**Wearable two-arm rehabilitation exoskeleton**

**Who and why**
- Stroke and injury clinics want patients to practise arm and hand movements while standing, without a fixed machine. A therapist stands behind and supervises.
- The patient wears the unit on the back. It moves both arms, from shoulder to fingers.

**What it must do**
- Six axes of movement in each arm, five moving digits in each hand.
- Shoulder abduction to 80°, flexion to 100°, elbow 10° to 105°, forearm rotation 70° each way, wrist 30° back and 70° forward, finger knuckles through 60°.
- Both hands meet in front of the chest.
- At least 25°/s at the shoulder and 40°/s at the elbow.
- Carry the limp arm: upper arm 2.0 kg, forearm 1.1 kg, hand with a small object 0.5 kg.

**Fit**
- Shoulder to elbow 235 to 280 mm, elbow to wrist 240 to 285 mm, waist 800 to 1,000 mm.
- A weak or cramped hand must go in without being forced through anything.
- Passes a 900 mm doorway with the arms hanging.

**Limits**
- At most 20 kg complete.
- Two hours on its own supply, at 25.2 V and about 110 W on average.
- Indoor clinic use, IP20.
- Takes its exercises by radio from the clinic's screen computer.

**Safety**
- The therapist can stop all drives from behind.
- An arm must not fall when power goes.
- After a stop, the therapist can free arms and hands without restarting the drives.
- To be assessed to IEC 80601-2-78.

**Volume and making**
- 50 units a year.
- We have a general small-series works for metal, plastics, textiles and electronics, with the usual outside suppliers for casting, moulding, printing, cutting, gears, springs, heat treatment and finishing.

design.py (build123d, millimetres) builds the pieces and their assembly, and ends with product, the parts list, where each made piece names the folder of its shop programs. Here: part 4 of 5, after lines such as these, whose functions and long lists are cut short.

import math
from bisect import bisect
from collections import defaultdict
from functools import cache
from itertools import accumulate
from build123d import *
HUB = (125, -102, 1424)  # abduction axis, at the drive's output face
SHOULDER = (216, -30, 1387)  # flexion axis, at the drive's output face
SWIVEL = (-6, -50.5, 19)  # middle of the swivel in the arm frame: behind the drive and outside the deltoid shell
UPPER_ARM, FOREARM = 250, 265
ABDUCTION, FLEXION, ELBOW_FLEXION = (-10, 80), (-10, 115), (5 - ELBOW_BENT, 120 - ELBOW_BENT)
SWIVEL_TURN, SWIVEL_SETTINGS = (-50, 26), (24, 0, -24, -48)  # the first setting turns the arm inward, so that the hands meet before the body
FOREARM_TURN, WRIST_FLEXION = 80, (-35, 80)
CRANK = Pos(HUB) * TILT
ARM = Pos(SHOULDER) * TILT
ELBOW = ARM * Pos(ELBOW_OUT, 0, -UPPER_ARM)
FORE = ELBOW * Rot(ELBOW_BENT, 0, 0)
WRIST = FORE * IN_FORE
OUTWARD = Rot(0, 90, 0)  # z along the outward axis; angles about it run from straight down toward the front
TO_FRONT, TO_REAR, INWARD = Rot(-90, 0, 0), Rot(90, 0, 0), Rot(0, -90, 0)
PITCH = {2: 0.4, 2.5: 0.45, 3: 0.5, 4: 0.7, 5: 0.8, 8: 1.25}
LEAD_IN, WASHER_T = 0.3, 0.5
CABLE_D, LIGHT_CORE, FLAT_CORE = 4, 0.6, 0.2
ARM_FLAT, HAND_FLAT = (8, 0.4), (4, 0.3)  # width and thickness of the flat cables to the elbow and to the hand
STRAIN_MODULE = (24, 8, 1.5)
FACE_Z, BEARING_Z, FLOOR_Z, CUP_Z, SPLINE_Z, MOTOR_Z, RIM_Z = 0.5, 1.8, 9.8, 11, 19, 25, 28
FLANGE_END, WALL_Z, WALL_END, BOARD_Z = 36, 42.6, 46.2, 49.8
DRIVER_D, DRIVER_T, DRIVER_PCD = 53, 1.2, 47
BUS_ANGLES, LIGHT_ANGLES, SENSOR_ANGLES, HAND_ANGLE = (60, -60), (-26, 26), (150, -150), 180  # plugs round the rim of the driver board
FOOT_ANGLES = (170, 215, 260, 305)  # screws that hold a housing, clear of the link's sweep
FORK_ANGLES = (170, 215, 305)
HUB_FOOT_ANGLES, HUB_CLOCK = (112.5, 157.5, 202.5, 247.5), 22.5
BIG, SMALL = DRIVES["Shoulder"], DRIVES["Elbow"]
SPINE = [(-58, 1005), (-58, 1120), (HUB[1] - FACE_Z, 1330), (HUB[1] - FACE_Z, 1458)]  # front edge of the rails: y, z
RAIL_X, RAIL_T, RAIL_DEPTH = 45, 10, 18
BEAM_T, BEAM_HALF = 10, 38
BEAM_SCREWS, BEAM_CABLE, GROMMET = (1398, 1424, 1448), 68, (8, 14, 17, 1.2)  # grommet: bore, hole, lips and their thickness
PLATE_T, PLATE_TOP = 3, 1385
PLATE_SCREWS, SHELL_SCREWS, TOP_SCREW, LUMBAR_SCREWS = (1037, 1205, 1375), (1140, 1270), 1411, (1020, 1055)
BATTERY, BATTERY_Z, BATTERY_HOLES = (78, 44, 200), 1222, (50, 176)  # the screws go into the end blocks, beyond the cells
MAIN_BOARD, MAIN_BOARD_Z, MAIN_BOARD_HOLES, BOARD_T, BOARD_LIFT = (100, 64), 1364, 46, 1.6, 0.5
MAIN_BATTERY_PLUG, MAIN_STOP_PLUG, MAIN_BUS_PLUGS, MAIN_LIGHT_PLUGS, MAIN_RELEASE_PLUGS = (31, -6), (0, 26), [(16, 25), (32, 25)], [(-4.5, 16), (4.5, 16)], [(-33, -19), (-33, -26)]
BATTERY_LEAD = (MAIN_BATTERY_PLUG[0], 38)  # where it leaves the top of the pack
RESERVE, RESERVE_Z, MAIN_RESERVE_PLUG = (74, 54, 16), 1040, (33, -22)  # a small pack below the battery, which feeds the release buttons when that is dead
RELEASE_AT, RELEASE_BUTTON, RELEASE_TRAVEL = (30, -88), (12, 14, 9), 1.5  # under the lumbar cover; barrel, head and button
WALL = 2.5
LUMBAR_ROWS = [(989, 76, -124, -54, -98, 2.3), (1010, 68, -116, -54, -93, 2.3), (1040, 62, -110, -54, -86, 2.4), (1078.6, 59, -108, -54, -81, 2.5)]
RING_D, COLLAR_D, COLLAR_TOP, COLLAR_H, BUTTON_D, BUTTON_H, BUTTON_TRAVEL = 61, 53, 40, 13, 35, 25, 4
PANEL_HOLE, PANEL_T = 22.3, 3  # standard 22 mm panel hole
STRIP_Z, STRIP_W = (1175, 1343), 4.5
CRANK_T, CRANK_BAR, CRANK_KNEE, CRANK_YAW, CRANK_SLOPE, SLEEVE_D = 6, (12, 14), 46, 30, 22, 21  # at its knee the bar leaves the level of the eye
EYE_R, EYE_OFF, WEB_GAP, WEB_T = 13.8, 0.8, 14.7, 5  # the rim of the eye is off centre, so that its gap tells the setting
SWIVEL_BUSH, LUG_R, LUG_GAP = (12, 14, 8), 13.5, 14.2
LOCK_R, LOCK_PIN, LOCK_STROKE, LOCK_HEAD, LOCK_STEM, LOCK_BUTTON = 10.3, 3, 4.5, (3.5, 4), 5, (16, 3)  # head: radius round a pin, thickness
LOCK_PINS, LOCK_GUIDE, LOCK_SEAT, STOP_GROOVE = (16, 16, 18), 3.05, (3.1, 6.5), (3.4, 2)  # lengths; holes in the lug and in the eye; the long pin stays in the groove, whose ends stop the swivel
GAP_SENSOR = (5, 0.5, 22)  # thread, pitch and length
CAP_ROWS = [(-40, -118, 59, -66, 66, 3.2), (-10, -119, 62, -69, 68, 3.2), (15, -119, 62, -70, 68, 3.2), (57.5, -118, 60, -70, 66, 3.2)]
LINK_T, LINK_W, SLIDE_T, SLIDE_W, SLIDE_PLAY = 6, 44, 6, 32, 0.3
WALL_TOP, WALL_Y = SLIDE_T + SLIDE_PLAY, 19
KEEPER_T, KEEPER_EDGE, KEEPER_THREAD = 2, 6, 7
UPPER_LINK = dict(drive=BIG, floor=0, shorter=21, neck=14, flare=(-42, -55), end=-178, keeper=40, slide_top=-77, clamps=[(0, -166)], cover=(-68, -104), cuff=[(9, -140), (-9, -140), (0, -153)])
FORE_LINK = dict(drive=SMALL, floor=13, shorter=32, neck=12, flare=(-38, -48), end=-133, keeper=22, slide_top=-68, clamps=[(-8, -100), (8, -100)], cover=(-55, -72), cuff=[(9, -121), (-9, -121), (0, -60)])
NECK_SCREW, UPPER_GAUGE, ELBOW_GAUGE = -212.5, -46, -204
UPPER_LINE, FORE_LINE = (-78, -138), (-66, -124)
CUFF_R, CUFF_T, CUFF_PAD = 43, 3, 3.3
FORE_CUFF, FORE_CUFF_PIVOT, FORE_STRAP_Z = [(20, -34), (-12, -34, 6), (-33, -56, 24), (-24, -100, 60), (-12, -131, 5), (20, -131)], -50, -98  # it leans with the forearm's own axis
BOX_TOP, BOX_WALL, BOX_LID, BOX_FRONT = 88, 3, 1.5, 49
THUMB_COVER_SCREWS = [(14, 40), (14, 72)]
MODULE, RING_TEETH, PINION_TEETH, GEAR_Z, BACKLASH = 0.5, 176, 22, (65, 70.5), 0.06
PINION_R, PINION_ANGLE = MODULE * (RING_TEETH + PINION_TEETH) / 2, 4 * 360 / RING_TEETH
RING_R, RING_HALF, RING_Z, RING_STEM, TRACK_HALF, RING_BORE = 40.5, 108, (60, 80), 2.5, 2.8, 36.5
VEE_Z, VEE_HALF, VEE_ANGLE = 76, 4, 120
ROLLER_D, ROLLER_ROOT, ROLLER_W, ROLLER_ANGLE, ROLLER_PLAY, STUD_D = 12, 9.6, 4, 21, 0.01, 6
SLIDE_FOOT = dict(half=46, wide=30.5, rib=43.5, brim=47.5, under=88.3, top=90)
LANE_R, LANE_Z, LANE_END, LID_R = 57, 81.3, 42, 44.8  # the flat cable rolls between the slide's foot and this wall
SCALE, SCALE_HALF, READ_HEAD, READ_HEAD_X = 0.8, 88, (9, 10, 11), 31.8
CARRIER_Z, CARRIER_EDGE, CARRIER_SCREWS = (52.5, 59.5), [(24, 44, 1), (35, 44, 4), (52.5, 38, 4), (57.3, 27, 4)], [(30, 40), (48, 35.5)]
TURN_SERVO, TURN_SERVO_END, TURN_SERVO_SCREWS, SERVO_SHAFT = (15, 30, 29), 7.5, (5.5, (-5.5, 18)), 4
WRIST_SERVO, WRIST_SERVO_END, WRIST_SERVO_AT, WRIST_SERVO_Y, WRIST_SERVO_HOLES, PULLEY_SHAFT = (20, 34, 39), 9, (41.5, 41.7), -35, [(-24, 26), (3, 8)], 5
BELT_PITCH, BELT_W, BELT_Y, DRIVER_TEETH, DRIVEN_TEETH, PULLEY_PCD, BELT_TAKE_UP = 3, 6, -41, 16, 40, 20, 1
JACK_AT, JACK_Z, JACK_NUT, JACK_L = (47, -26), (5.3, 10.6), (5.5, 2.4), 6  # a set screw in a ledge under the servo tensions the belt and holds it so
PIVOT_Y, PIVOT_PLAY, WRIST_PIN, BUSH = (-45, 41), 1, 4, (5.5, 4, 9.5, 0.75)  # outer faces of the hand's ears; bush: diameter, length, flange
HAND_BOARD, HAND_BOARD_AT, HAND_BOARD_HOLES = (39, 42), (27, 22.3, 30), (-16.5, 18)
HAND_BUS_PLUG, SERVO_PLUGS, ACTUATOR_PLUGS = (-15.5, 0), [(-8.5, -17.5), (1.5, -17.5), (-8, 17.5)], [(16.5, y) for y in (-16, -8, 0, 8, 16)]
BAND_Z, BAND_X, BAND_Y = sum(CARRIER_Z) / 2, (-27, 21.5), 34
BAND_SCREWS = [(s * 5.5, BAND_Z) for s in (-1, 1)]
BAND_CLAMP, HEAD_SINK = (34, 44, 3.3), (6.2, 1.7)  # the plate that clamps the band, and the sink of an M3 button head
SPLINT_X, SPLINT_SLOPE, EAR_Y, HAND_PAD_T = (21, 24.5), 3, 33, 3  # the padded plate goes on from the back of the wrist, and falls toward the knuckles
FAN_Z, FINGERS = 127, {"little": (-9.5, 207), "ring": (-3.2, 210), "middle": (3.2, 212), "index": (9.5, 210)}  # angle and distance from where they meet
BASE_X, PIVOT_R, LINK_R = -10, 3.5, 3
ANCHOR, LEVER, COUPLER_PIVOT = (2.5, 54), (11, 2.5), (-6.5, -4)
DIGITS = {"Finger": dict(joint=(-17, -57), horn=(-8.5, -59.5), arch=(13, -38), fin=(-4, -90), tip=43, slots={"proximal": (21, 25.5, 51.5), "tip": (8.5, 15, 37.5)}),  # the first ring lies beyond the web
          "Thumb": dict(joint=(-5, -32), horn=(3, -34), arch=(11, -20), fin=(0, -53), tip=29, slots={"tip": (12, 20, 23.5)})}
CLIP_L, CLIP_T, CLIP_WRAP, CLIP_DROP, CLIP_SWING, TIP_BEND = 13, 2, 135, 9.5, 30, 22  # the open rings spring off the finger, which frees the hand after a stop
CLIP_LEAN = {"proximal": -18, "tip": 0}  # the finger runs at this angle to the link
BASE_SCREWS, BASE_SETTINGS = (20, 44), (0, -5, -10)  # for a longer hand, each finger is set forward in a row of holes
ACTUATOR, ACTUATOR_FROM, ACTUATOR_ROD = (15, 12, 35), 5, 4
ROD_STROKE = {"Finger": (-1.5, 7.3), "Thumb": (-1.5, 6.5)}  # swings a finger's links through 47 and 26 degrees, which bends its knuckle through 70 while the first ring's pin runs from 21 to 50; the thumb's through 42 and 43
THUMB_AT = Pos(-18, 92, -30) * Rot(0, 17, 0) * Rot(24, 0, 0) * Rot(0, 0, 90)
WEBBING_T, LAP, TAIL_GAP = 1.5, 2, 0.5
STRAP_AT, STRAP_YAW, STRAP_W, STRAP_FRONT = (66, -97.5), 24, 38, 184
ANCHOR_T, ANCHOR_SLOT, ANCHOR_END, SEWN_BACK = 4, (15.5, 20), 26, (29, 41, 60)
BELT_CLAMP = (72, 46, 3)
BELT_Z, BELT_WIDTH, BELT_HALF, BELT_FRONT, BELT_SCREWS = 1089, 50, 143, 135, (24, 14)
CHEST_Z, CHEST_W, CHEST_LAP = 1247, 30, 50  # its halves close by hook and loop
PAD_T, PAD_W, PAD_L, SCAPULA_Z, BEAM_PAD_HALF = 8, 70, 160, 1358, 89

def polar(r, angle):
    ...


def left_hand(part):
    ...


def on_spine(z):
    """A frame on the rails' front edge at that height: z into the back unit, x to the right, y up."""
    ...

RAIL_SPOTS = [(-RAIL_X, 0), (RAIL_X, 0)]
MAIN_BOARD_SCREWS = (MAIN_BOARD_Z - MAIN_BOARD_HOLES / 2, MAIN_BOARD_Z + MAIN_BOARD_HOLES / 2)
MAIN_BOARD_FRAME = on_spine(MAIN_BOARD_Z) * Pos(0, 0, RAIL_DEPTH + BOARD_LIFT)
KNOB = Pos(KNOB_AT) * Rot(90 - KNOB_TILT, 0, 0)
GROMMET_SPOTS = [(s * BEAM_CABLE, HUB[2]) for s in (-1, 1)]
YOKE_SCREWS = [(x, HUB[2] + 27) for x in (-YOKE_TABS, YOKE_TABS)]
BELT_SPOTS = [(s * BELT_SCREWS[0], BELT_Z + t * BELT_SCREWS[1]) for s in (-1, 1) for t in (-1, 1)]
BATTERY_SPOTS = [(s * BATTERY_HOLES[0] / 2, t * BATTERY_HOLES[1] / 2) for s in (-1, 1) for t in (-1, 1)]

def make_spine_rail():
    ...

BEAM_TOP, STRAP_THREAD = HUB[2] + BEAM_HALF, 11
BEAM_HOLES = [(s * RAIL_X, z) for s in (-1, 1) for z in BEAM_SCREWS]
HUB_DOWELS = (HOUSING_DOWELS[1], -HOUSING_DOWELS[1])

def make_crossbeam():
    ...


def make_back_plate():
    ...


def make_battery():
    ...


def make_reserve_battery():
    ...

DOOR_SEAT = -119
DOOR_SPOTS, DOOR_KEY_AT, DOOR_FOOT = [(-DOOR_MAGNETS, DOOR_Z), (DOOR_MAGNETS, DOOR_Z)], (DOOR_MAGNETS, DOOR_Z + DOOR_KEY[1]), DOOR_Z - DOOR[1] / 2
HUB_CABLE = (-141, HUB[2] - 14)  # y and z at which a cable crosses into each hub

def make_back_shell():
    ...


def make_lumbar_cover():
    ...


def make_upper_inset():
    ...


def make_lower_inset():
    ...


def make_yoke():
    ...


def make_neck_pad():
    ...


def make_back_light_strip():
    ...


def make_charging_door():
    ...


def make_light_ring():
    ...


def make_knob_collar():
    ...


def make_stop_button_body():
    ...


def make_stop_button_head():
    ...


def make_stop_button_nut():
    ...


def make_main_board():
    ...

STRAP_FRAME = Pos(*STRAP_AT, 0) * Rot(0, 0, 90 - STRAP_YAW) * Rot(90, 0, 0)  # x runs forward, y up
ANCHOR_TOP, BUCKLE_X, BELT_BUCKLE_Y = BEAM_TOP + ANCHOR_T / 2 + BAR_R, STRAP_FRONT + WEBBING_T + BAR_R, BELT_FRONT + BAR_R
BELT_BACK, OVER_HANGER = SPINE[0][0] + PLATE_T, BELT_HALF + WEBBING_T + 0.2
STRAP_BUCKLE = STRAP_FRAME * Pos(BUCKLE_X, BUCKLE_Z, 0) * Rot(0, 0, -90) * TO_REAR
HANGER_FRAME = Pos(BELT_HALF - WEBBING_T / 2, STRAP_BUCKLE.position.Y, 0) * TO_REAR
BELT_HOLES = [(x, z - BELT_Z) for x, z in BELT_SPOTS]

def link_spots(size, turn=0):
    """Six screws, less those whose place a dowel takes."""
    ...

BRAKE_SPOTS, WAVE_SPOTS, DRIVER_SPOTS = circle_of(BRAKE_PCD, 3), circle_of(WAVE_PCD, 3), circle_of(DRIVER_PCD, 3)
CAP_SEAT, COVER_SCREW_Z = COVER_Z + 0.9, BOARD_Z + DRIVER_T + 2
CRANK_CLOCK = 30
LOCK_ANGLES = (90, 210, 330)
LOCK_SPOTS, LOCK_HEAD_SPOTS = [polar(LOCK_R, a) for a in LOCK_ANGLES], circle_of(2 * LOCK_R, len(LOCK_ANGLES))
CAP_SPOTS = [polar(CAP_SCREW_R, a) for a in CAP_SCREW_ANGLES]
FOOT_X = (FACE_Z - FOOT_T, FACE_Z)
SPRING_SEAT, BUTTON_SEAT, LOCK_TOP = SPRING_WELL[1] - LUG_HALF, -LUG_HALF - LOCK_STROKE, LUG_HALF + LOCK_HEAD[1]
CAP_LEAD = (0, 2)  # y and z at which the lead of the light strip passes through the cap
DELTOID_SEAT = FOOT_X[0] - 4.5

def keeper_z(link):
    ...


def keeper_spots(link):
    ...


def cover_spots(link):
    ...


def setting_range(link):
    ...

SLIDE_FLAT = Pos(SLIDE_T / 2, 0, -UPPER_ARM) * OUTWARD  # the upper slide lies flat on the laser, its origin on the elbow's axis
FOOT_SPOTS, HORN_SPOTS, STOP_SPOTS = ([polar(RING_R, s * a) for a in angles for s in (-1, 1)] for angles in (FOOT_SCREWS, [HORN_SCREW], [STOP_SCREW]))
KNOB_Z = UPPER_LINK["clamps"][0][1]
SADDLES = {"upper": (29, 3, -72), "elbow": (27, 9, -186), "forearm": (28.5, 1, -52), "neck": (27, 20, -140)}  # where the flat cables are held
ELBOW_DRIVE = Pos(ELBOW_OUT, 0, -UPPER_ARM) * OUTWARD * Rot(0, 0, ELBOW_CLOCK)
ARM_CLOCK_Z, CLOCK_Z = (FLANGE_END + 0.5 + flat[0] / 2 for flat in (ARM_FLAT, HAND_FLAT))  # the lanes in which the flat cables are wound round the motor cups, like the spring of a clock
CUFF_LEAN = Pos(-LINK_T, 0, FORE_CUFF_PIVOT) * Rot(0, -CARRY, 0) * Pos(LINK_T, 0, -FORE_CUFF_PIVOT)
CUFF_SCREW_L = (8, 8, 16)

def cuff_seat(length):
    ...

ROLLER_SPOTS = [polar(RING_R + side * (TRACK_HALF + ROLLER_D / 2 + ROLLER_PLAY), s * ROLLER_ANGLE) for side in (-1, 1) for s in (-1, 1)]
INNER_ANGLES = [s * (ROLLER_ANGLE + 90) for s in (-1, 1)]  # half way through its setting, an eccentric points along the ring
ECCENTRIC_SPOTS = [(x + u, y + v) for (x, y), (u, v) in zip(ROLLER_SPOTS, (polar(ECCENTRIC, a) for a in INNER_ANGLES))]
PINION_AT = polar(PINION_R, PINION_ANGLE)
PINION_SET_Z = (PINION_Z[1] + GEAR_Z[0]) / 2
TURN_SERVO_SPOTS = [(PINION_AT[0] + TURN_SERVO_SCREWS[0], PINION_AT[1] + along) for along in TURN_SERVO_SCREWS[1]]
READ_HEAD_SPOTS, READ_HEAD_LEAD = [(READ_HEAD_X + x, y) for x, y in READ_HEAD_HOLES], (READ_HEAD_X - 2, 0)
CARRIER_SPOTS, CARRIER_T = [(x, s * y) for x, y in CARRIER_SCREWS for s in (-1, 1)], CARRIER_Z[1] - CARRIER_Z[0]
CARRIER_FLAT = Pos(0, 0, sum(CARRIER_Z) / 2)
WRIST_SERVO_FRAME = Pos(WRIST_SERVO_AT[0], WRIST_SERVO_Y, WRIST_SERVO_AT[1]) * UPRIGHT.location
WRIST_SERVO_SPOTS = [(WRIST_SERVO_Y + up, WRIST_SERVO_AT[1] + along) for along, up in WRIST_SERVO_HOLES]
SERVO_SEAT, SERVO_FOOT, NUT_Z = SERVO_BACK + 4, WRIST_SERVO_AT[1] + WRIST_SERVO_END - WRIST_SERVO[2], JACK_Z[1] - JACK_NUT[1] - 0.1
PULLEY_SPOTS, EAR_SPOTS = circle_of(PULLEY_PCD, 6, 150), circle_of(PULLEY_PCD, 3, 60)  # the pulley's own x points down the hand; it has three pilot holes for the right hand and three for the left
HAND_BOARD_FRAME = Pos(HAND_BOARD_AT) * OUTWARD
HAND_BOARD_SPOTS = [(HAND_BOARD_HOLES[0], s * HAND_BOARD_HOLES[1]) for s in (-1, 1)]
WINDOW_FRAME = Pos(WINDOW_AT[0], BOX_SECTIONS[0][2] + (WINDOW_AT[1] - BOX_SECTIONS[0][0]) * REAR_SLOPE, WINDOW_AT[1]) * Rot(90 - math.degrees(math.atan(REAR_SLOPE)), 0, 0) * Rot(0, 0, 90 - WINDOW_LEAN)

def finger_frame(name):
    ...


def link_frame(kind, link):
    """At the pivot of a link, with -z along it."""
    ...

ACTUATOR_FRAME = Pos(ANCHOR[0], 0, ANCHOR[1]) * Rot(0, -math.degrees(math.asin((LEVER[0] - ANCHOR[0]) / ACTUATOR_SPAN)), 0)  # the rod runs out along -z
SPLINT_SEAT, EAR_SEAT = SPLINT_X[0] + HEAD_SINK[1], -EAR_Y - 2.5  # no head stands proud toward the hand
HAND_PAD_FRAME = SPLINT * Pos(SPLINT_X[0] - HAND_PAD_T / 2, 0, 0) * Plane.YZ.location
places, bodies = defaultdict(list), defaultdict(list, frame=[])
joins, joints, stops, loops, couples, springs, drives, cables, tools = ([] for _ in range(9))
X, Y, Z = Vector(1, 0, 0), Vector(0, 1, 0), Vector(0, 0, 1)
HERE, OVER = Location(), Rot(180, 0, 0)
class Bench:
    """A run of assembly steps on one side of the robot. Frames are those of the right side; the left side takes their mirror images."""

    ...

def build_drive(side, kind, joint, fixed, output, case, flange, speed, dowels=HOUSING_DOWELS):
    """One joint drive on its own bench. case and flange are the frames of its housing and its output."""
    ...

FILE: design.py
def build_digit(side, name, kind, frame, base):
    """Links and actuator of one digit, on the bench that holds its base."""
    b, size, drive = base[0], DIGITS[kind], frame * ACTUATOR_FRAME
    proximal, tip, coupler, case, rod = (f"{name} {part}" for part in ("proximal", "tip", "coupler", "actuator", "rod"))
    pin = lambda length, at, body, piece: b.each(f"Knurled pin 2x{length}", frame * Pos(at[0], 0, at[1]) * (TO_REAR if name == "thumb" else TO_FRONT), [(0, 0)], -length / 2, body, 22, press=piece)
    link = b.put(f"{kind} proximal link", frame, proximal, -Z, 15)
    pin(16, (0, 0), proximal, link)
    b.put(f"{kind} coupler", frame, coupler, (1, 0, -1), 30)
    pin(10, COUPLER_PIVOT, "hand", base[1])
    tip_link = b.put(f"{kind} tip link", frame, tip, -Z, 15)
    pin(16, size["joint"], proximal, link)
    pin(10, size["horn"], tip, tip_link)
    actuator = b.step([b.place("Actuator case", drive, case), b.place("Actuator rod", drive, rod)], frame, X, 25)
    pin(10, ANCHOR, "hand", base[1])
    pin(16, LEVER, proximal, link)
    at = lambda spot: frame * Pos(spot[0], 0, spot[1])
    for link, (low, drawn, high) in size["slots"].items():
        ring, seat, long = f"{name} {link} ring", frame * link_frame(kind, link) * Pos(0, 0, -drawn), 16 if link == "proximal" else 10
        eye = b.put(f"{kind} {link} ring", seat * Rot(0, CLIP_LEAN[link], 0), ring, -X, 12)
        b.each(f"Dowel 2x{long}", seat * TO_FRONT, [(0, 0)], -long / 2, ring, 22, press=eye)
        b.joint(ring, f"{name} {link}", ring, seat, -Z, kind="turn-slide", about=b.axis(seat, Y), range={"slide": [low - drawn, high - drawn], "turn": [way * CLIP_SWING - CLIP_LEAN[link] for way in (-1, 1)]}, holds_by="hand")  # the finger moves it
    b.joint(f"{name} knuckle", "hand", proximal, frame, Y)
    b.joint(tip, proximal, tip, at(size["joint"]), Y)
    b.joint(coupler, "hand", coupler, at(COUPLER_PIVOT), Y)
    b.joint(case, "hand", case, at(ANCHOR), Y)
    stroke = b.joint(name, case, rod, drive * Pos(0, 0, -ACTUATOR_FROM - ACTUATOR[2]), -Z, ROD_STROKE[kind], "slide", holds_by=actuator)
    loops.extend({"between": [b.body(one), b.body(other)], "at": b.point(at(spot)), "axis": b.axis(frame, Y)} for one, other, spot in ((coupler, tip, size["horn"]), (rod, proximal, LEVER)))
    drives.append({"joint": stroke, "by": actuator, "rated": 25, "peak": 50, "speed": 4, "brake": True})  # no brake: the actuator's screw locks itself


def build_turn(side):
    """The carrier with its rollers round the ring, and the drive that turns it."""
    b, r, (low, high) = Bench(side), Bench(side), CARRIER_Z
    carrier = b.put("Carrier", WRIST * CARRIER_FLAT, "wrist", flip=True)
    frame, gear = WRIST * Pos(*PINION_AT, low), WRIST * Pos(PINION_AT) * Rot(0, 0, PINION_ANGLE + 180 / PINION_TEETH)
    b.put("Pinion bush", frame * Pos(0, 0, 0.5), "wrist", Z, 10, press=carrier)
    servo = b.step([b.place("Turn servo case", frame * Rot(0, 0, 90) * OVER, "wrist"), b.place("Turn servo shaft", gear * Pos(0, 0, low) * OVER, "pinion")], frame, -Z, 25)
    b.each("Cap screw M2x10, thread lock", WRIST, TURN_SERVO_SPOTS, high, "wrist", 15)
    inner, outer = ROLLER_SPOTS[:2], ROLLER_SPOTS[2:]

    def stand(spots, way):
        b.each("Shim ring", WRIST, spots, high, "wrist", 25)
        b.step([b.place("Track roller", WRIST * Pos(x, y, RING_Z[0]), "wrist") for x, y in spots], WRIST, way, 12)

    stand(outer, Z)
    b.each("Roller stud", WRIST, outer, 0, "wrist", 30, press=carrier)
    pinion = b.put("Pinion", gear, "pinion", Z, 20)
    b.put("Set screw M3x3, thread lock", gear * Pos(SERVO_SHAFT / 2 - 0.5 + 3, 0, PINION_SET_Z) * OUTWARD, "pinion", Z, 8)
    ring = r.put("Track ring", WRIST, "carriage")
    r.lay("Ring scale", WRIST, "carriage", "wound", glue=ring)
    r.each("Cap screw M2.5x6, thread lock", WRIST, STOP_SPOTS, RING_Z[0], "carriage", 10, OVER)
    b.mount("ring", r, WRIST, -X, 40)
    stand(inner, -X)
    b.step([b.place("Eccentric stud", WRIST * Pos(at) * Rot(0, 0, angle), "wrist") for at, angle in zip(inner, INNER_ANGLES)], WRIST, Z, 30)
    b.each("Washer M3", WRIST, ECCENTRIC_SPOTS, low, "wrist", 8, OVER)
    b.each("Button screw M3x6, thread lock", WRIST, ECCENTRIC_SPOTS, low - WASHER_T, "wrist", 12, OVER)
    for spots, way in ((inner, -X), (outer, X)):
        b.step([b.place("Vee roller", WRIST * Pos(x, y, VEE_Z), "wrist") for x, y in spots], WRIST, way, 12)
    b.each("Shoulder screw 3x6, thread lock", WRIST, ROLLER_SPOTS, VEE_Z + ROLLER_W / 2, "wrist", 15)
    b.put("Read head", WRIST * Pos(READ_HEAD_X, 0, high), "wrist", -X, 20)
    b.each("Cap screw M2x16, thread lock", WRIST, READ_HEAD_SPOTS, high + READ_HEAD[2], "wrist", 25)
    turn = b.joint("forearm turn", "carriage", "wrist", WRIST * Pos(0, 0, VEE_Z), Z, (-FOREARM_TURN, FOREARM_TURN))
    b.joint("pinion", "wrist", "pinion", gear * Pos(0, 0, high), Z)
    couples.append({"follows": b.body("pinion"), "drive": turn, "ratio": RING_TEETH / PINION_TEETH, "between": [pinion, ring]})
    drives.append({"joint": turn, "by": servo, "rated": 2, "peak": 4, "speed": 60, "brake": False})
    return b


def build_hand(side):
    h = Bench(side)
    plate = h.put(h.hand("hand plate"), WRIST, "hand")
    wheel = h.put("Hand pulley", WRIST * Pos(0, BELT_Y, 0) * TO_REAR * Rot(0, 0, -90), "hand", Z, 10)
    h.each("Tapping screw 2.9x9.5", WRIST * TO_FRONT, [(x, -z) for x, z in EAR_SPOTS], EAR_SEAT, "hand", 15)
    h.put("Wrist bush", WRIST * Pos(0, PIVOT_Y[0], 0) * TO_REAR, "hand", Z, 8, press=wheel)
    h.put("Wrist bush", WRIST * Pos(0, PIVOT_Y[1], 0) * TO_FRONT, "hand", Z, 8, press=plate)
    build_digit(side, "thumb", "Thumb", WRIST * THUMB_AT, (h, plate))
    for name in FINGERS:
        frame, spots = WRIST * finger_frame(name), [(z, 0) for z in BASE_SCREWS]
        f, base = h.lined("Finger base", frame, "hand", frame * Pos(BASE_X, 0, 0) * INWARD, spots)
        build_digit(side, name, "Finger", frame, (f, base))
        h.mount(name, f, frame, (1, 0, -1), 60)
        h.each("Button screw M3x6", frame * INWARD, spots, SPLINT_X[1] - SPLINT_SEAT - BASE_X, "hand", 15)
    h.put("Hand pad", WRIST * HAND_PAD_FRAME, "hand", -Z, 10, True, glue=plate)
    return h, plate, wheel


def from_inside(frame, spots):
    """For screws that go in from the wearer's side, at y and z."""
    return frame * INWARD, [(z, y) for y, z in spots]


def build_wrist(side):
    """The forearm box with the hand in it, on its slide."""
    f, box = Bench(side).lined(f"{side.title()} forearm box", WRIST, "wrist", WRIST * Pos(0, 0, CARRIER_Z[1]) * OVER, [(x, -y) for x, y in CARRIER_SPOTS])
    f.put("Nut M3", WRIST * Pos(*JACK_AT, NUT_Z), "wrist", Z, 6)
    f.mount("carrier", build_turn(side), WRIST, -X, 80)
    f.each("Button screw M3x12, thread lock", WRIST, CARRIER_SPOTS, CARRIER_Z[0], "wrist", 15, OVER)
    v, frame = Bench(side), WRIST * WRIST_SERVO_FRAME
    drive = v.step([v.place("Wrist servo case", frame, "wrist"), v.place("Wrist servo shaft", frame, "pulley")])
    small = v.put("Servo pulley", frame * Pos(0, 0, BELT_Y - WRIST_SERVO_Y), "pulley", -Z, 12, glue=drive[1])
    f.mount("wrist servo", v, WRIST, -X, 0, path=[[BELT_TAKE_UP * u for u in f.way(WRIST, -Z)], [80 * u for u in f.way(WRIST, -X)]])
    k = Bench(side)
    k.put(k.hand("liner"), WRIST, "wrist")
    k.put("Hand board", WRIST * HAND_BOARD_FRAME, "wrist", Z, 10)
    k.each("Tapping screw 2.2x6.5", WRIST * HAND_BOARD_FRAME, HAND_BOARD_SPOTS, BOARD_T, "wrist", 15)
    f.mount("liner", k, WRIST, (-1, 0, 0), 70)
    f.put("Wrist band", WRIST * Pos(0, 0, BAND_Z), "wrist", -X, 60, flip=True)
    f.put("Band clamp", WRIST * Pos(BAND_X[1] - WEBBING_T, 0, BAND_Z) * INWARD, "wrist", Z, 15)
    f.each("Button screw M3x12, thread lock", *from_inside(WRIST, BAND_SCREWS), WEBBING_T + BAND_CLAMP[2] - HEAD_SINK[1] - BAND_X[1], "wrist", 15)
    h, plate, wheel = build_hand(side)
    f.mount("hand", h, WRIST, -Z, 60)
    belt = f.lay("Timing belt", WRIST * Pos(0, BELT_Y, 0), "wrist", "wound")  # an endless belt, slipped over both pulleys while servo and hand are loose
    f.each("Knurled pin 4x14", WRIST * TO_REAR, [(0, 0)], -PIVOT_Y[0] - 5, "wrist", 20, press=box)
    f.each("Knurled pin 4x14", WRIST * TO_FRONT, [(0, 0)], PIVOT_Y[1] - 6, "wrist", 20, press=box)
    f.each(f"Set screw M3x{JACK_L}, thread lock", WRIST, [JACK_AT], SERVO_FOOT - JACK_L, "wrist", 12, OVER)
    seats = WRIST * OUTWARD, [(-z, y) for y, z in WRIST_SERVO_SPOTS]
    f.each("Washer M2.5", *seats, SERVO_SEAT, "wrist", 15)
    f.each("Cap screw M2.5x10, thread lock", *seats, SERVO_SEAT + WASHER_T, "wrist", 20)
    f.put("Window panel", WRIST * WINDOW_FRAME, "wrist", Z, 8, glue=box)  # on adhesive tape
    f.put(f.hand("thumb cover"), WRIST, "wrist", (1, 3, 0), 70)
    f.each("Tapping screw 2.2x6.5", WRIST * TO_FRONT, [(x, -z) for x, z in THUMB_COVER_SCREWS], BOX_FRONT + 1.5, "wrist", 40)
    slide, = f.step([f.place("Forearm slide", FORE, "carriage")], WRIST, Z, 15)
    f.each("Cap screw M2.5x16, thread lock", WRIST, FOOT_SPOTS, SLIDE_FOOT["top"], "carriage", 22)
    f.step([f.place("Forearm neck", FORE, "carriage")], path=[[12 * v for v in f.way(WRIST, Z)], [110 * v for v in f.way(FORE, Z)]])
    f.each("Cap screw M2.5x16, thread lock", WRIST, HORN_SPOTS, SLIDE_FOOT["top"], "carriage", 22)
    bend = f.joint("wrist flexion", "wrist", "hand", WRIST, Y, WRIST_FLEXION)
    f.joint("pulley", "wrist", "pulley", frame, Z)
    couples.append({"follows": f.body("pulley"), "drive": bend, "between": [small, wheel], "belt": belt})
    drives.append({"joint": bend, "by": drive, "rated": 2, "peak": 3, "speed": 60, "brake": False})
    tools.append({"on": plate, "at": f.point(WRIST, (-10, 0, -65)), "payload_kg": 0.5})
    return f, slide


def fit_keeper(b, name, frame, link, body):
    top = link["floor"] + WALL_TOP
    b.put(name, frame * Pos(top, 0, keeper_z(link)) * OUTWARD, body, Z, 15)
    b.each("Button screw M3x8", frame * OUTWARD, [(-z, y) for y, z in keeper_spots(link)], top + KEEPER_T, body, 15)

def build_arm(b):
    side = b.side
    # abduction
    case = Pos(HUB) * TO_REAR * Rot(0, 0, HUB_CLOCK)
    flange = CRANK * TO_REAR * Rot(0, 0, CRANK_CLOCK)
    hub = build_drive(side, "Shoulder", "abduction", "frame", "crank", case, flange, 30, HUB_DOWELS)
    cover = hub.put("Hub cover", case, "frame", Z, 50)
    hub.each("Cap screw M2x6", case, DRIVER_SPOTS, COVER_SCREW_Z - 0.8, "frame", 15)
    hub.put("Hub cap", case, "frame", Z, 10, glue=cover)  # this cap, the elbow's and the elbow guard sit on adhesive tape, and are prised off to reach the screws
    b.mount("hub drive", hub, case, Z, 30)
    b.each("Button screw M5x16", Pos(HUB) * TO_REAR, [polar(BIG["pcd"] / 2, a) for a in HUB_FOOT_ANGLES], FACE_Z - BEAM_T, "frame", 25, OVER)
    c = Bench(side)
    crank = c.put(c.hand("crank"), CRANK, "crank")
    c.put(c.hand("crank sleeve"), CRANK, "crank", -Y, 35, glue=crank)
    b.mount("crank", c, CRANK, Y, 20)
    b.each("Button screw M4x12, thread lock", flange, link_spots(BIG), -CRANK_T, "crank", 20, OVER)
    b.joint("abduction", "frame", "crank", CRANK, -Y, ABDUCTION)

    # flexion drive on its fork, and the swivel
    case, swivel = ARM * OUTWARD * Rot(0, 0, FOOT_ANGLES[0]), ARM * Pos(SWIVEL)
    s = build_drive(side, "Shoulder", "flexion", "shoulder", "upper arm", case, ARM * OUTWARD, 30)
    s.each("Cap screw M2x5", case, DRIVER_SPOTS, BOARD_Z + DRIVER_T, "shoulder", 15)
    fork = s.put(s.hand("fork"), ARM, "shoulder", -X, 15)
    s.each("Button screw M5x12, thread lock", ARM * OUTWARD, [polar(BIG["pcd"] / 2, a) for a in FORK_ANGLES], FOOT_X[0], "shoulder", 20, OVER)
    for end in (swivel, swivel * OVER):
        s.put("Swivel bush", end * Pos(0, 0, LUG_GAP / 2), "shoulder", Z, 12, press=fork)
    s.put("Gap sensor", swivel * Pos(WEB_GAP, 0, 0) * OUTWARD, "shoulder", Z, 12)
    b.mount("shoulder drive", s, ARM, X, 40)
    b.put("Swivel pin", swivel, "crank", Z, 40, press=crank)
    k = Bench(side)
    head = k.put("Lock head", swivel * Rot(0, 0, LOCK_ANGLES[0]), "swivel lock")
    pins = [k.each(f"Dowel {LOCK_PIN}x{long}", swivel, [at], LOCK_TOP - long, "swivel lock", 20, press=head)[0] for at, long in zip(LOCK_SPOTS, LOCK_PINS)]
    b.mount("lock head", k, swivel, Z, 16)
    spring = b.put("Lock spring", swivel * Pos(0, 0, BUTTON_SEAT), "swivel lock", -Z, 15)
    button = b.put("Lock button", swivel, "swivel lock", -Z, 40)
    b.each("Button screw M3x8, thread lock", swivel, [(0, 0)], LOCK_TOP, "swivel lock", 12)
    springs.append({"copy": spring, "from": [b.body("swivel lock"), b.point(swivel, (0, 0, BUTTON_SEAT))], "to": [b.body("crank"), b.point(swivel, (0, 0, SPRING_SEAT))]})
    lock = b.joint("swivel lock", "shoulder", "swivel lock", swivel, Z, (0, LOCK_STROKE), "slide")
    turn = b.joint("swivel", "crank", "shoulder", swivel, Z, SWIVEL_TURN, after={lock: LOCK_STROKE}, holds_by=[pins[0], crank])
    stops.extend([*({"joint": turn, "at": at, "between": [pins[-1], crank]} for at in SWIVEL_TURN), {"joint": lock, "at": 0, "between": [head, fork]}, {"joint": lock, "at": LOCK_STROKE, "between": [button, fork]}])
    b.joint("flexion", "shoulder", "upper arm", ARM, X, FLEXION)

    # upper arm
    link = b.put("Upper channel", ARM, "upper arm", -X, 15)
    b.put("Strain module", ARM * Pos(0, 0, UPPER_GAUGE) * OUTWARD, "upper arm", Z, 8, glue=link)
    b.each("Button screw M4x12, thread lock", ARM * OUTWARD, link_spots(BIG), -LINK_T, "upper arm", 20, OVER)
    case = ARM * ELBOW_DRIVE
    e = build_drive(side, "Elbow", "elbow", "elbow block", "forearm", case, FORE * OUTWARD, 45)
    slide = e.put("Upper slide", ARM * SLIDE_FLAT, "elbow block", -Z, 15, flip=True)
    e.each("Button screw M4x12, thread lock", ELBOW * OUTWARD, [polar(SMALL["pcd"] / 2, a) for a in FOOT_ANGLES], FOOT_X[0], "elbow block", 20, OVER)
    e.put("Strain module", ARM * Pos(SLIDE_T, 0, ELBOW_GAUGE) * OUTWARD, "elbow block", Z, 8, glue=slide)
    b.mount("elbow drive", e, ARM, X, 20)
    fit_keeper(b, "Upper keeper", ARM, UPPER_LINK, "upper arm")
    neck = from_inside(ARM, [(0, NECK_SCREW)])
    c, cover = b.lined(b.hand("elbow cover"), ARM, "elbow block", neck[0] * Pos(0, 0, -SLIDE_T), neck[1])
    b.mount("elbow cover", c, ARM, X, 45)
    b.each("Button screw M3x10, thread lock", *neck, 0, "elbow block", 15)
    b.each("Cap screw M2x6", case, DRIVER_SPOTS, COVER_SCREW_Z - 0.8, "elbow block", 15)
    b.put("Elbow cap", case, "elbow block", Z, 10, glue=cover)
    seat = from_inside(ARM, cover_spots(UPPER_LINK))
    c, cover = b.lined(b.hand("upper cover"), ARM, "upper arm", seat[0] * Pos(0, 0, -WALL_TOP), seat[1])
    c.put("Upper light strip", ARM, "upper arm", X, 8, glue=cover)
    b.mount("upper cover", c, ARM, X, 50)
    b.each("Button screw M3x16", *seat, LINK_T, "upper arm", 25)
    knob = b.put("Clamp knob", ARM * Pos(SLIDE_T, 0, KNOB_Z) * OUTWARD, "upper arm", Z, 50)
    cuff = b.put(b.hand("upper cuff"), ARM, "upper arm", -X, 20)
    b.each("Button screw M3x8", *from_inside(ARM, UPPER_LINK["cuff"]), LINK_T + CUFF_PAD, "upper arm", 15)
    length = b.joint("upper arm length", "upper arm", "elbow block", ARM * Pos(SLIDE_T / 2, 0, keeper_z(UPPER_LINK)), -Z, setting_range(UPPER_LINK), "slide", holds_by=[knob, slide])
    stops.extend({"joint": length, "at": at, "between": [slide, knob]} for at in setting_range(UPPER_LINK))
    tools.append({"on": cuff, "at": b.point(ARM, (-LINK_T - CUFF_R, 0, -UPPER_ARM / 2)), "payload_kg": 2.0})
    b.joint("elbow", "elbow block", "forearm", ELBOW, X, ELBOW_FLEXION)

    # shoulder covers
    c, cap = b.lined(b.hand("shoulder cap"), Pos(SHOULDER), "shoulder", ARM * OUTWARD * Pos(0, 0, FACE_Z) * OVER, [(x, -y) for x, y in CAP_SPOTS])
    c.lay(b.hand("cap light strip"), Pos(SHOULDER), "shoulder", "wound", glue=cap)  # bent along its groove
    b.mount("shoulder cap", c, ARM, X, 110)
    b.put(b.hand("deltoid shell"), ARM, "shoulder", -X, 30)
    b.each("Cap screw M3x16", ARM * OUTWARD, CAP_SPOTS, DELTOID_SEAT, "shoulder", 25, OVER)

    # forearm rotation, wrist and hand
    link = b.put("Forearm channel", FORE, "forearm", -X, 15)
    b.each("Button screw M4x12, thread lock", FORE * OUTWARD, link_spots(SMALL), -LINK_T, "forearm", 20, OVER)
    b.put("Elbow guard", FORE * Pos(-LINK_T, 0, 0) * INWARD, "forearm", Z, 10, glue=link)
    floor = FORE_LINK["floor"]
    fit_keeper(b, "Forearm keeper", FORE, FORE_LINK, "forearm")
    f, slide = build_wrist(side)
    b.mount("wrist unit", f, FORE, -Z, 110)
    clamps = FORE * OUTWARD, [(-z, y) for y, z in FORE_LINK["clamps"]]
    b.each("Washer M5", *clamps, floor + SLIDE_T, "forearm", 8)
    screw, _ = b.each("Cap screw M5x12", *clamps, floor + SLIDE_T + 1, "forearm", 20)
    seat = from_inside(FORE, cover_spots(FORE_LINK))
    c, cover = b.lined(b.hand("forearm cover"), FORE, "forearm", seat[0] * Pos(0, 0, -floor - WALL_TOP), seat[1])
    c.put("Forearm light strip", FORE, "forearm", X, 8, glue=cover)
    b.mount("forearm cover", c, FORE, X, 55)
    b.each("Button screw M3x16", *seat, LINK_T - floor, "forearm", 25)
    c = Bench(side)
    cuff = c.put("Forearm cuff", FORE, "forearm")
    c.lay("Forearm strap", FORE * CUFF_LEAN * Pos(0, 0, FORE_STRAP_Z), "forearm", "wound", True, glue=cuff)
    b.mount("forearm cuff", c, FORE, -X, 25)
    for at, long in zip(FORE_LINK["cuff"], CUFF_SCREW_L):
        b.each(f"Button screw M3x{long}", *from_inside(FORE, [at]), -cuff_seat(long), "forearm", 20)
    length = b.joint("forearm length", "forearm", "carriage", FORE * Pos(floor + SLIDE_T / 2, 0, keeper_z(FORE_LINK)), -Z, setting_range(FORE_LINK), "slide", holds_by=[screw, slide])
    stops.extend({"joint": length, "at": at, "between": [slide, screw]} for at in setting_range(FORE_LINK))
    tools.append({"on": cuff, "at": b.point(FORE * CUFF_LEAN, (-LINK_T - CUFF_R, 0, FORE_STRAP_Z)), "payload_kg": 1.1})
    wire_arm(b)


def round_motor(body, frame, r, angle, z, turn, inward=0.0, up=0.0):
    """A point of a cable that runs round a motor cup."""
    (x, y), (ax, ay) = polar(r, angle), polar(1, angle)
    return body, frame, (x, y, z), (-turn * ay - inward * ax, turn * ax - inward * ay, up)


def at_plug(body, frame, angle, turn, inward):
    return round_motor(body, frame, DRIVER_D / 2 + 0.2, angle, BOARD_Z + DRIVER_T + 0.2, turn, inward)


def slack(body, frame, x, z, r, wide, count):
    """Half turns of radius r, out to wide on either side, in which a cable lies ready for a telescope."""
    points = []
    for k in range(count):
        side, level = math.copysign(1, wide) * (-1) ** k, z - 2 * r * k
        near = side * (abs(wide) - r)
        points += [(body, frame, (x, near, level + r), side * Y)] * (k > 0) + [(body, frame, (x, side * abs(wide), level), -Z)] + [(body, frame, (x, near, level - r), -side * Y)] * (k < count - 1)
    return points


def clock_spring(body, frame, plug, end, radii, z):
    """From a plug down into loose turns round a motor cup, which tighten and widen as the joint turns."""
    start, count = plug - 40, math.ceil((plug - 40 - end) / 80)
    down = [at_plug(body, frame, plug, -0.3, -1), round_motor(body, frame, 27.3, plug - 6, BOARD_Z - 1.5, -0.6, 0, -1)]
    return down + [round_motor(body, frame, radii[0] + (radii[1] - radii[0]) * k / count, start + (end - start) * k / count, z, -1) for k in range(count + 1)]


def held(body, name, off=0):
    """Through a saddle."""
    x, y, z = SADDLES[name]
    return [(body, ARM if name in ("upper", "elbow") else FORE, (x + off, y, z + end), -Z) for end in (2.5, -2.5)]


def wire_arm(b):
    board, hub, shoulder, elbow, (y, z) = MAIN_BOARD_FRAME * Pos(0, 0, BOARD_T + 3), Pos(HUB) * TO_REAR * Rot(0, 0, HUB_CLOCK), ARM * OUTWARD, ELBOW * OUTWARD, HUB_CABLE
    first, second, strip, cap, gauge, gap = (FOOT_ANGLES[0] + a for a in (BUS_ANGLES[0], BUS_ANGLES[1], *LIGHT_ANGLES, *(b.sign * a for a in SENSOR_ANGLES)))
    b.cable(CABLE_D, ("frame", board, (*MAIN_BUS_PLUGS[1], 0), (0.3, 1, 0.3)), ("frame", HERE, (54, y + 4, z - 6), (1, -0.3, 0.3)), ("frame", hub, (-44.5, 3.4, 39.4), (1, -0.55, 0)), ("frame", hub, (-37.6, -1.2, 39.4), (1, -0.9, 0)),
            round_motor("frame", hub, 32, 205, 39.8, 1, up=0.05), round_motor("frame", hub, 33.5, 255, 45.5, 1, up=0.2), at_plug("frame", hub, BUS_ANGLES[1], 1, 0.7))
    b.cable(CABLE_D, ("frame", board, (*MAIN_BUS_PLUGS[0], 0), Y), ("frame", HERE, (42, -126, HUB[2] + 1), X), ("frame", HERE, (BEAM_CABLE - 1.3, -100, HUB[2]), (0.05, 1, 0)), ("frame", HERE, (BEAM_CABLE + 13, -86.3, HUB[2]), X),
            ("crank", CRANK, (0, 16, 0), (1, 0, -0.5)), ("crank", CRANK, (32, 14.5, -24), (1, 0, -0.2)), ("crank", CRANK, (51, 18, -15), (0.5, 0.3, 1)), ("shoulder", ARM, (SWIVEL[0] - 3, SWIVEL[1] + 4, SWIVEL[2] + 28), (1, 0.3, 0)),
            ("shoulder", ARM, (10, -39, 44), (1, 0.2, -0.3)), ("shoulder", ARM, (37, -33, 28), (1, 0.1, -0.5)), round_motor("shoulder", shoulder, DRIVER_D / 2 + 0.7, first, BOARD_Z + DRIVER_T + 0.2, 0, 1, 0.5))

    # Flat cables. Bus, light and gauge are tracks of one cable where they run side by side, and are drawn by their thickness
    def over_shoulder(plug, off):
        lane = ARM_CLOCK_Z + off
        return [*clock_spring("shoulder", shoulder, plug, 70 - 2 * 360, (27.3, 33), lane), round_motor("upper arm", shoulder, 34.5, 22, lane, -1, -0.5), ("upper arm", ARM, (lane - 2.5, 4, -41), (-0.5, -0.3, -1)),
                ("upper arm", ARM, (29.5 + off, 3, -56), (-0.2, 0, -1)), *held("upper arm", "upper", off)]

    def over_elbow(plug, off):
        lane = CLOCK_Z + off
        return [*clock_spring("elbow block", elbow, plug, 60 - 5 * 360, (27.2, 30.2), lane), round_motor("forearm", FORE * OUTWARD, 30.3, 8, lane, -1), ("forearm", FORE, (lane, 1, -33.5), -Z),
                ("forearm", FORE, (32 + off, 1, -42), (-0.6, 0, -1)), *held("forearm", "forearm", off)]

    def into_elbow(angle):
        return [round_motor("elbow block", elbow, r, angle, z, 0, inward, 1 - inward) for r, z, inward in ((39, RIM_Z - 3, 0.6), (33.3, RIM_Z + 0.7, 0.9), (31.7, RIM_Z + 0.8, 1), (30.6, RIM_Z + 2, 0), (30.7, BOARD_Z - 6, 0))]

    b.cable(ARM_FLAT[1], *over_shoulder(second, 0), *slack("upper arm", ARM, 27, -92, 12, 19, 3), *held("elbow block", "elbow"), *into_elbow(165),
            round_motor("elbow block", elbow, 29.5, first - 25, BOARD_Z, 1, 0.1, 0.2), at_plug("elbow block", elbow, first, 0.6, 1))
    b.cable(FLAT_CORE, *over_shoulder(gauge, -0.8), ("upper arm", ARM, (19, 3, -72), (-0.5, 0, 1)), ("upper arm", ARM, (STRAIN_MODULE[2], 3, UPPER_GAUGE), -X))
    b.cable(FLAT_CORE, ("elbow block", ARM, (SLIDE_T + STRAIN_MODULE[2], 10, ELBOW_GAUGE), X), *into_elbow(161),
            *(round_motor("elbow block", elbow, 30, a, BOARD_Z - 2.3, -1) for a in range(130, 35 if b.sign < 0 else -25, -45)), at_plug("elbow block", elbow, gauge, -0.6, 1))
    lane = lambda body, r, angle, turn: round_motor(body, WRIST, r, angle, LANE_Z + 2.6, turn)
    inner, outer, hand_board = SLIDE_FOOT["rib"] + 0.3, LANE_R - 0.3, WRIST * HAND_BOARD_FRAME * Pos(0, 0, BOARD_T + 2)
    plug = lambda at, way: ("wrist", hand_board, (*b.on_board(*at), 0), way)
    b.cable(HAND_FLAT[1], *over_elbow(FOOT_ANGLES[0] + HAND_ANGLE, 0), *slack("forearm", FORE, 28, -62, 3.5, 13, 5), ("forearm", FORE, (27, 20, -104), -Z), *held("carriage", "neck"), ("carriage", WRIST, (*polar(44.1, LANE_END + 3), BOX_TOP + 2), -Z),
            lane("carriage", inner, LANE_END - 4, -1), lane("carriage", inner, 0, -1), round_motor("wrist", WRIST, (inner + outer) / 2, -5, LANE_Z + 2.6, 0, -1), lane("wrist", outer, 0, 1), lane("wrist", outer, LANE_END - 2, 1),
            ("wrist", WRIST, (40.5, 42.5, 74), -Z), ("wrist", WRIST, (40.5, 43.5, CARRIER_Z[0] + 1), -Z), plug(HAND_BUS_PLUG, (0.3, -0.5, -1)))
    for off, pad in ((0.5, -0.7), (0.9, 0.7)):  # the two cores of each light
        b.cable(FLAT_CORE, *over_shoulder(strip + pad, off), ("upper arm", ARM, (34.4, pad, UPPER_LINE[0] - 4), (0.4, 0, -1)))
        b.cable(FLAT_CORE, *over_elbow(strip + pad, off), ("forearm", FORE, (32.4, pad, FORE_LINE[0]), (0.3, 0, -1)))
    b.lead(2, LIGHT_CORE, round_motor("shoulder", shoulder, DRIVER_D / 2, cap, BOARD_Z + DRIVER_T + 1, 0, -0.3, 1), round_motor("shoulder", shoulder, 14, cap, BOARD_Z + 7, 0, 1, 0.1), ("shoulder", Pos(SHOULDER), (CAP_ROWS[1][2] - 1, *CAP_LEAD), X))
    round_cup = [round_motor("shoulder", shoulder, 31, a, BOARD_Z - 2.5, 1, up=0.05) for a in range(275, (gap - 20) % 360 + 360 * (gap < 180), 45)]
    b.lead(3, LIGHT_CORE, ("shoulder", ARM, (SWIVEL[0] + WEB_GAP + GAP_SENSOR[2], *SWIVEL[1:]), X), round_motor("shoulder", shoulder, 42, 254, BOARD_Z - 5, 0.4, 1, 0.7), *round_cup, at_plug("shoulder", shoulder, gap, 0.6, 1))

    # In the box. The leads of the digits lie in loops, which pay out as the wrist bends
    b.lead(3, 1, ("wrist", WRIST, (PINION_AT[0] - TURN_SERVO[0] / 2, 14, 44), -X), plug(SERVO_PLUGS[0], -Z))
    b.lead(3, 1, ("wrist", WRIST, (WRIST_SERVO_AT[0] - 1, WRIST_SERVO_Y + WRIST_SERVO[1], 26), Y), plug(SERVO_PLUGS[1], -Z))
    b.lead(3, LIGHT_CORE, ("wrist", WRIST, (*READ_HEAD_LEAD, CARRIER_Z[1]), -Z), ("wrist", WRIST, (*READ_HEAD_LEAD, CARRIER_Z[0]), -Z), ("wrist", WRIST, (38, 3 + 6 * (b.sign > 0), 46), (0, b.sign > 0, -(b.sign < 0))), plug(SERVO_PLUGS[2], -Z))
    for k, name in enumerate((*FINGERS, "thumb")):
        frame, side = WRIST * (finger_frame(name) if name in FINGERS else THUMB_AT) * ACTUATOR_FRAME, HAND_BOARD_AT[1] + ACTUATOR_PLUGS[k][1]
        loop = [("wrist", WRIST, (45, side - 2, 20), X), ("wrist", WRIST, (51, side - 5, 13), (0, -0.3, -1))]
        to_thumb = [("wrist", WRIST, (44, 36, -9), (-1, 0.3, -0.7)), ("hand", WRIST, (20, 50, -17), (-0.3, 1, 0)), ("hand", WRIST, (14, 66, 8), (-0.2, 0.4, 1)), ("thumb actuator", frame, (7, 2, 8), (0.3, 0.3, -1))]
        way = to_thumb if name == "thumb" else [("wrist", WRIST, (49, side - 9, 0), (-0.4, -0.5, -1))]
        b.lead(3, 0.7, ("wrist", hand_board, (*ACTUATOR_PLUGS[k], 0), Z), *loop, *way, (f"{name} actuator", frame, (ACTUATOR[0] / 2, 0, -ACTUATOR_FROM - 3), -X))


def wire_back(b):
    board, (x, y) = MAIN_BOARD_FRAME * Pos(0, 0, BOARD_T + 3), MAIN_BATTERY_PLUG
    b.cable(5, ("frame", on_spine(BATTERY_Z), (x, BATTERY[2] / 2 + 3, BATTERY_LEAD[1]), Y), ("frame", board, (x, y - 16, 25), (0, 1, 0)), ("frame", board, (x, y, 9), -Z), ("frame", board, (x, y, 0), -Z))
    b.lead(4, 1.3, ("frame", KNOB, (0, -10.5, -27), -Y), ("frame", board, (*MAIN_STOP_PLUG, 0), (0, -1, -1)))
    b.lead(2, LIGHT_CORE, ("frame", KNOB, (0, -COLLAR_D / 2 - 2, -5), -Z), ("frame", KNOB, (0, -COLLAR_D / 2 - 2, -12), -Z), ("frame", board, (*MAIN_LIGHT_PLUGS[0], 0), -Z))
    b.lead(2, LIGHT_CORE, ("frame", HERE, (0, -176, STRIP_Z[1]), Y), ("frame", board, (*MAIN_LIGHT_PLUGS[1], 0), -Z))
    beside_rail = [("frame", on_spine(z), (RAIL_X + 8, 0, RAIL_DEPTH + 7), -Y) for z in (1300, 1135)]
    b.lead(2, 1.1, ("frame", board, (*MAIN_RESERVE_PLUG, 0), Z), ("frame", board, (45, MAIN_RESERVE_PLUG[1] - 8, 9), (1, -1, 0)), *beside_rail, ("frame", HERE, (32, -84, 1082), (-0.4, 0, -1)),
           ("frame", HERE, (28, SPINE[0][0] - RESERVE[2], 1056), Y))
    for sign, plug in zip((1, -1), MAIN_RELEASE_PLUGS):
        beside_rail = [("frame", on_spine(z), (-RAIL_X - 8, 0, RAIL_DEPTH + 7 + 2 * sign), -Y) for z in (1300, 1135)]
        b.lead(2, 1.1, ("frame", board, (*plug, 0), Z), ("frame", board, (-45, plug[1] - 8, 9), (-1, -1, 0)), *beside_rail, ("frame", HERE, (10 * sign - 25, RELEASE_AT[1], 1066), (0.5, 0, -1)),
               ("frame", HERE, (sign * RELEASE_AT[0], RELEASE_AT[1], LUMBAR_ROWS[0][0] + 23), -Z))


def build_frame(b):
    beam = Pos(0, HUB[1] - FACE_Z + BEAM_T, 0) * TO_REAR
    plate = b.put("Back plate", HERE, "frame")
    b.each("Clinch nut M4", TO_REAR, BELT_SPOTS, -SPINE[0][0], "frame", 8, press=plate)  # the sheet flows into their grooves
    b.step([b.place("Spine rail", Pos(x, 0, 0) * Plane.YZ.location, "frame") for x, _ in RAIL_SPOTS], HERE, -Y, 20)
    for z in PLATE_SCREWS:
        b.each("Button screw M4x10, thread lock", on_spine(z), RAIL_SPOTS, -PLATE_T, "frame", 15, OVER)
    crossbeam = b.put("Crossbeam", beam, "frame", -Z, 20)
    b.each("Grommet", beam, GROMMET_SPOTS, 0, "frame", 15, snap=crossbeam)  # laid round the cable and squeezed into the hole
    b.each("Button screw M5x20, thread lock", beam, BEAM_HOLES, 0, "frame", 30, OVER)
    b.put("Battery", on_spine(BATTERY_Z), "frame", Z, 30)
    b.each("Button screw M4x8", on_spine(BATTERY_Z), BATTERY_SPOTS, -PLATE_T, "frame", 15, OVER)
    b.put("Reserve battery", on_spine(RESERVE_Z), "frame", Z, 30, glue=plate)  # on adhesive tape
    spots = [(x, z - MAIN_BOARD_Z) for x, _ in RAIL_SPOTS for z in MAIN_BOARD_SCREWS]
    b.each("Nylon washer M3", MAIN_BOARD_FRAME, spots, -BOARD_LIFT, "frame", 8)
    b.put("Main board", MAIN_BOARD_FRAME, "frame", Z, 15)
    b.each("Button screw M3x8", MAIN_BOARD_FRAME, spots, BOARD_T, "frame", 15)
    return plate, crossbeam, beam


def build_shell(b, name, heights, insets):
    s = Bench()
    shell = s.put(name, HERE, "frame")
    for z in heights:
        s.each("Insert M3", on_spine(z), RAIL_SPOTS, RAIL_DEPTH, "frame", 8, OVER, press=shell)
    for side in SIDES:
        s.beside(side).put(f"{side.title()} {insets}", HERE, "frame", -Y, 10, glue=shell)
    return s, shell


def build_covers(b, plate):
    s, shell = build_shell(b, "Back shell", (*SHELL_SCREWS, TOP_SCREW), "upper inset")
    s.put("Back light strip", HERE, "frame", -Y, 10, glue=shell)
    collar = s.put("Knob collar", KNOB, "frame", Z, 15, glue=shell)
    s.put("Light ring", KNOB, "frame", Z, 25, glue=shell)
    panel = KNOB * Pos(0, 0, PANEL_T - 5)
    button = s.step([s.place("Stop button body", panel, "frame"), s.place("Stop button head", panel, "stop button")], panel, Z, 55)
    s.put("Stop button nut", KNOB * Pos(0, 0, -5), "frame", -Z, 30)
    catches = s.each("Magnet", TO_REAR, DOOR_SPOTS, -DOOR_SEAT - 2, "frame", 10, glue=shell)
    b.mount("back shell", s, HERE, -Y, 100)
    for z in SHELL_SCREWS:
        b.each("Button screw M3x25", on_spine(z), RAIL_SPOTS, -PLATE_T, "frame", 30, OVER)
    b.each("Cap screw M3x35", on_spine(TOP_SCREW), RAIL_SPOTS, -BEAM_T, "frame", 40, OVER)
    d = Bench()
    door = d.put("Charging door", HERE, "frame")
    joins.extend([a, c, "magnet"] for a, c in zip(d.each("Magnet", TO_FRONT, [(x, -z) for x, z in DOOR_SPOTS], DOOR_SEAT - 2, "frame", 10, glue=door), catches))
    b.mount("door", d, HERE, -Y, 15)
    s, _ = build_shell(b, "Lumbar cover", LUMBAR_SCREWS, "lower inset")
    for t in map(s.beside, SIDES):
        at = Pos(*RELEASE_AT, LUMBAR_ROWS[0][0]) * OVER
        release = t.step([t.place("Release body", at, "frame"), t.place("Release button", at, "release")], at, Z, 30)
        t.put("Release nut", at * Pos(0, 0, -WALL) * OVER, "frame", Z, 25)
        t.joint("release", "frame", "release", at, -Z, (0, RELEASE_TRAVEL), "slide", holds_by=release)
    b.mount("lumbar cover", s, HERE, -Y, 60)
    for z in LUMBAR_SCREWS:
        b.each("Button screw M3x25", on_spine(z), RAIL_SPOTS, -PLATE_T, "frame", 30, OVER)
    b.put("Back pad", on_spine(BATTERY_Z) * Pos(0, 0, -PLATE_T) * OVER, "frame", Z, 15, glue=plate)
    b.put("Scapula pad", on_spine(SCAPULA_Z) * Pos(0, 0, -PLATE_T) * OVER, "frame", Z, 15, glue=plate)
    b.joint("stop button", "frame", "stop button", panel, -Z, (0, BUTTON_TRAVEL), "slide", holds_by=button)


def build_harness(b, beam):
    w, at, seat = Bench(), Pos(0, BELT_BUCKLE_Y, BELT_Z) * TO_REAR, Pos(0, BELT_BACK + WEBBING_T, BELT_Z) * TO_FRONT
    halves = w.step([w.place("Belt buckle socket", at, "frame"), w.place("Belt buckle plug", at, "frame")])
    belt = w.lay("Belt", Pos(0, 0, BELT_Z), "frame", "threaded")
    joins.extend([belt, half, "linked"] for half in halves)
    b.mount("belt", w, HERE, Y, 30)
    clamp = b.put("Belt clamp", seat, "frame", Z, 15)
    b.each("Button screw M4x10, thread lock", seat, BELT_HOLES, BELT_CLAMP[2], "frame", 15)
    b.put("Lumbar pad", seat * Pos(0, 0, BELT_CLAMP[2]), "frame", Z, 15, glue=clamp)
    for side, half in zip(SIDES, ("Chest strap", "Chest flap")):
        t, s, at = b.beside(side), Bench(side), STRAP_BUCKLE
        _, plug, eye = s.step([s.place("Strap buckle socket", at, "frame"), s.place("Strap buckle plug", at, "frame"), s.place("Strap buckle eye", Pos(at.position) * OUTWARD, "frame")])
        anchor = s.put("Strap anchor", STRAP_FRAME * Pos(0, BEAM_TOP, 0) * TO_FRONT, "frame", Z, 10)
        strap = s.lay("Shoulder strap", STRAP_FRAME, "frame", "threaded", True, tie=anchor)
        hanger = s.lay("Buckle hanger", HANGER_FRAME, "frame", "threaded", True, sew=belt)
        joins.extend([[strap, plug, "tie"], [hanger, eye, "sew"]])
        t.mount("shoulder strap", s, HERE, Z, 45)
        t.each("Button screw M5x12, thread lock", HERE, [STRAP_AT], BEAM_TOP + ANCHOR_T, "frame", 15)
        b.lay(half, Pos(0, 0, CHEST_Z), "frame", "wound", sew=strap)
    y, yoke = b.lined("Yoke", HERE, "frame", beam * Pos(0, 0, BEAM_T) * OVER, [(x, -z) for x, z in YOKE_SCREWS])
    y.put("Neck pad", HERE, "frame", Z, 15, glue=yoke)
    b.mount("yoke", y, HERE, Z, 40)
    b.each("Cap screw M3x16", beam, YOKE_SCREWS, 0, "frame", 25, OVER)


SIDES = ("right", "left")


def build_robot():
    b = Bench()
    plate, crossbeam, beam = build_frame(b)
    for side in SIDES:
        build_arm(b.beside(side))
    build_covers(b, plate)
    build_harness(b, beam)
    b.put("Beam pad", beam * Pos(0, 0, -PAD_T), "frame", -Z, 15, glue=crossbeam)
    wire_back(b)
    return b.steps


# ======== Materials, finishes and bought units

NYLON, STEEL, STEEL_SHEET, STAINLESS = "PA12", "structural steel S355", "steel DC01", "stainless steel 304"
ALLOY_STEEL, SPRING_STEEL, ALUMINIUM, ALLOY = "alloy steel 42CrMo4", "spring steel", "aluminium 6061-T6", "aluminium 7075-T6"
WHITE, PALE, GREY, DARK, BLUE, BLACK, RAW = "#f4f4f4 paint", "#b9b9b9 paint", "#8a8a8a paint", "#646464 paint", "#9fdcee plastic", "#2d2d2d plastic", "white plastic"
ZINC, NICKEL, BLACKENED, ANODISED = "zinc steel", "nickel", "blackened steel", "aluminium"
MOTOR = "frameless torque motor 50 x 8, bore 26, 24 V, 2 ohm, 0.25 N m at 2 A, 0.48 N m at 3.8 A peak"
BRAKE = "power-off permanent-magnet brake 22 mm, 12 V 3 W, 0.2 N m, armature on a diaphragm spring"
ROTOR_BEARING = "miniature ball bearing MR106ZZ, 6 x 10 x 3"
STOP_BUTTON = "emergency stop button 22 mm, latching, twist to release, 2 NC, 24 V 3 A"
RELEASE_NAME = "panel push button 12 mm, momentary, flush, 2 A"
STRAP_BUCKLE_NAME = "side-release buckle 25 mm with ladder lock and swivel eye, acetal"
TURN_SERVO_NAME = "slim bus servo with gearbox and encoder, 12 V, 0.3 N m, 0.55 N m and 0.8 A at stall"
WRIST_SERVO_NAME = "bus servo with gearbox and encoder, 12 V, 0.9 N m, 1.5 N m and 1.5 A at stall"
LIGHT_STRIP = "LED light strip in soft polyurethane, blue, 24 V 0.3 W, cut to length"
ACTUATOR_NAME = "micro linear servo actuator, self-locking, 12 V 0.3 A, 50 N, stroke 10, with position sensor and serial bus"


def made(name, material, finish, **more):
    return {"folder": name.lower().replace(" ", "_"), "material": material, "finish": finish, **more}


def bought(name, finish=None, grams=None, threads=None, **more):
    return {"bought": name, **{key: value for key, value in (("finish", finish), ("grams", grams), ("threads", threads)) if value}, **more}


def thread(d, start, end, male=False, pitch=None):
    return {"male": male, "d": d, "pitch": pitch or PITCH[d], "from": list(start), "to": list(end)}


def crossed_roller(size):
    return f"crossed roller bearing {size['bore']} x {size['race']} x {FLOOR_Z - BEARING_Z:g}, sealed, {size['static']} kN static"

def reducer(size):
    return f"strain wave reducer, short cup component set {size['size']}, {size['ratio']} to 1, {size['rated']} N m, flexspline with two dowel holes"


def both(**moves):
    return {f"{side} {joint.replace('_', ' ')}": value for side in SIDES for joint, value in moves.items()}


def grip(stroke):
    return both(**{digit: stroke for digit in (*FINGERS, "thumb")})


if __name__ == "__main__":
    order = build_robot()
    assembly = Compound(children=[
        *[at * make_spine_rail() for at in places["Spine rail"]],  # Spine rail
        *[at * make_crossbeam() for at in places["Crossbeam"]],  # Crossbeam
        *[at * make_back_plate() for at in places["Back plate"]],  # Back plate
        *[at * make_battery() for at in places["Battery"]],  # Battery
        *[at * make_reserve_battery() for at in places["Reserve battery"]],  # Reserve battery
        *[at * make_main_board() for at in places["Main board"]],  # Main board
        *[at * make_back_shell() for at in places["Back shell"]],  # Back shell
        *[at * make_lumbar_cover() for at in places["Lumbar cover"]],  # Lumbar cover
        *[at * make_yoke() for at in places["Yoke"]],  # Yoke
        *[at * make_neck_pad() for at in places["Neck pad"]],  # Neck pad
        *[at * make_upper_inset() for at in places["Right upper inset"]],  # Right upper inset
        *[at * left_hand(make_upper_inset()) for at in places["Left upper inset"]],  # Left upper inset
        *[at * make_lower_inset() for at in places["Right lower inset"]],  # Right lower inset
        *[at * left_hand(make_lower_inset()) for at in places["Left lower inset"]],  # Left lower inset
        *[at * make_back_light_strip() for at in places["Back light strip"]],  # Back light strip
        *[at * make_charging_door() for at in places["Charging door"]],  # Charging door
        *[at * make_light_ring() for at in places["Light ring"]],  # Light ring
        *[at * make_knob_collar() for at in places["Knob collar"]],  # Knob collar
        *[at * make_stop_button_body() for at in places["Stop button body"]],  # Stop button body
        *[at * make_stop_button_head() for at in places["Stop button head"]],  # Stop button head
        *[at * make_stop_button_nut() for at in places["Stop button nut"]],  # Stop button nut
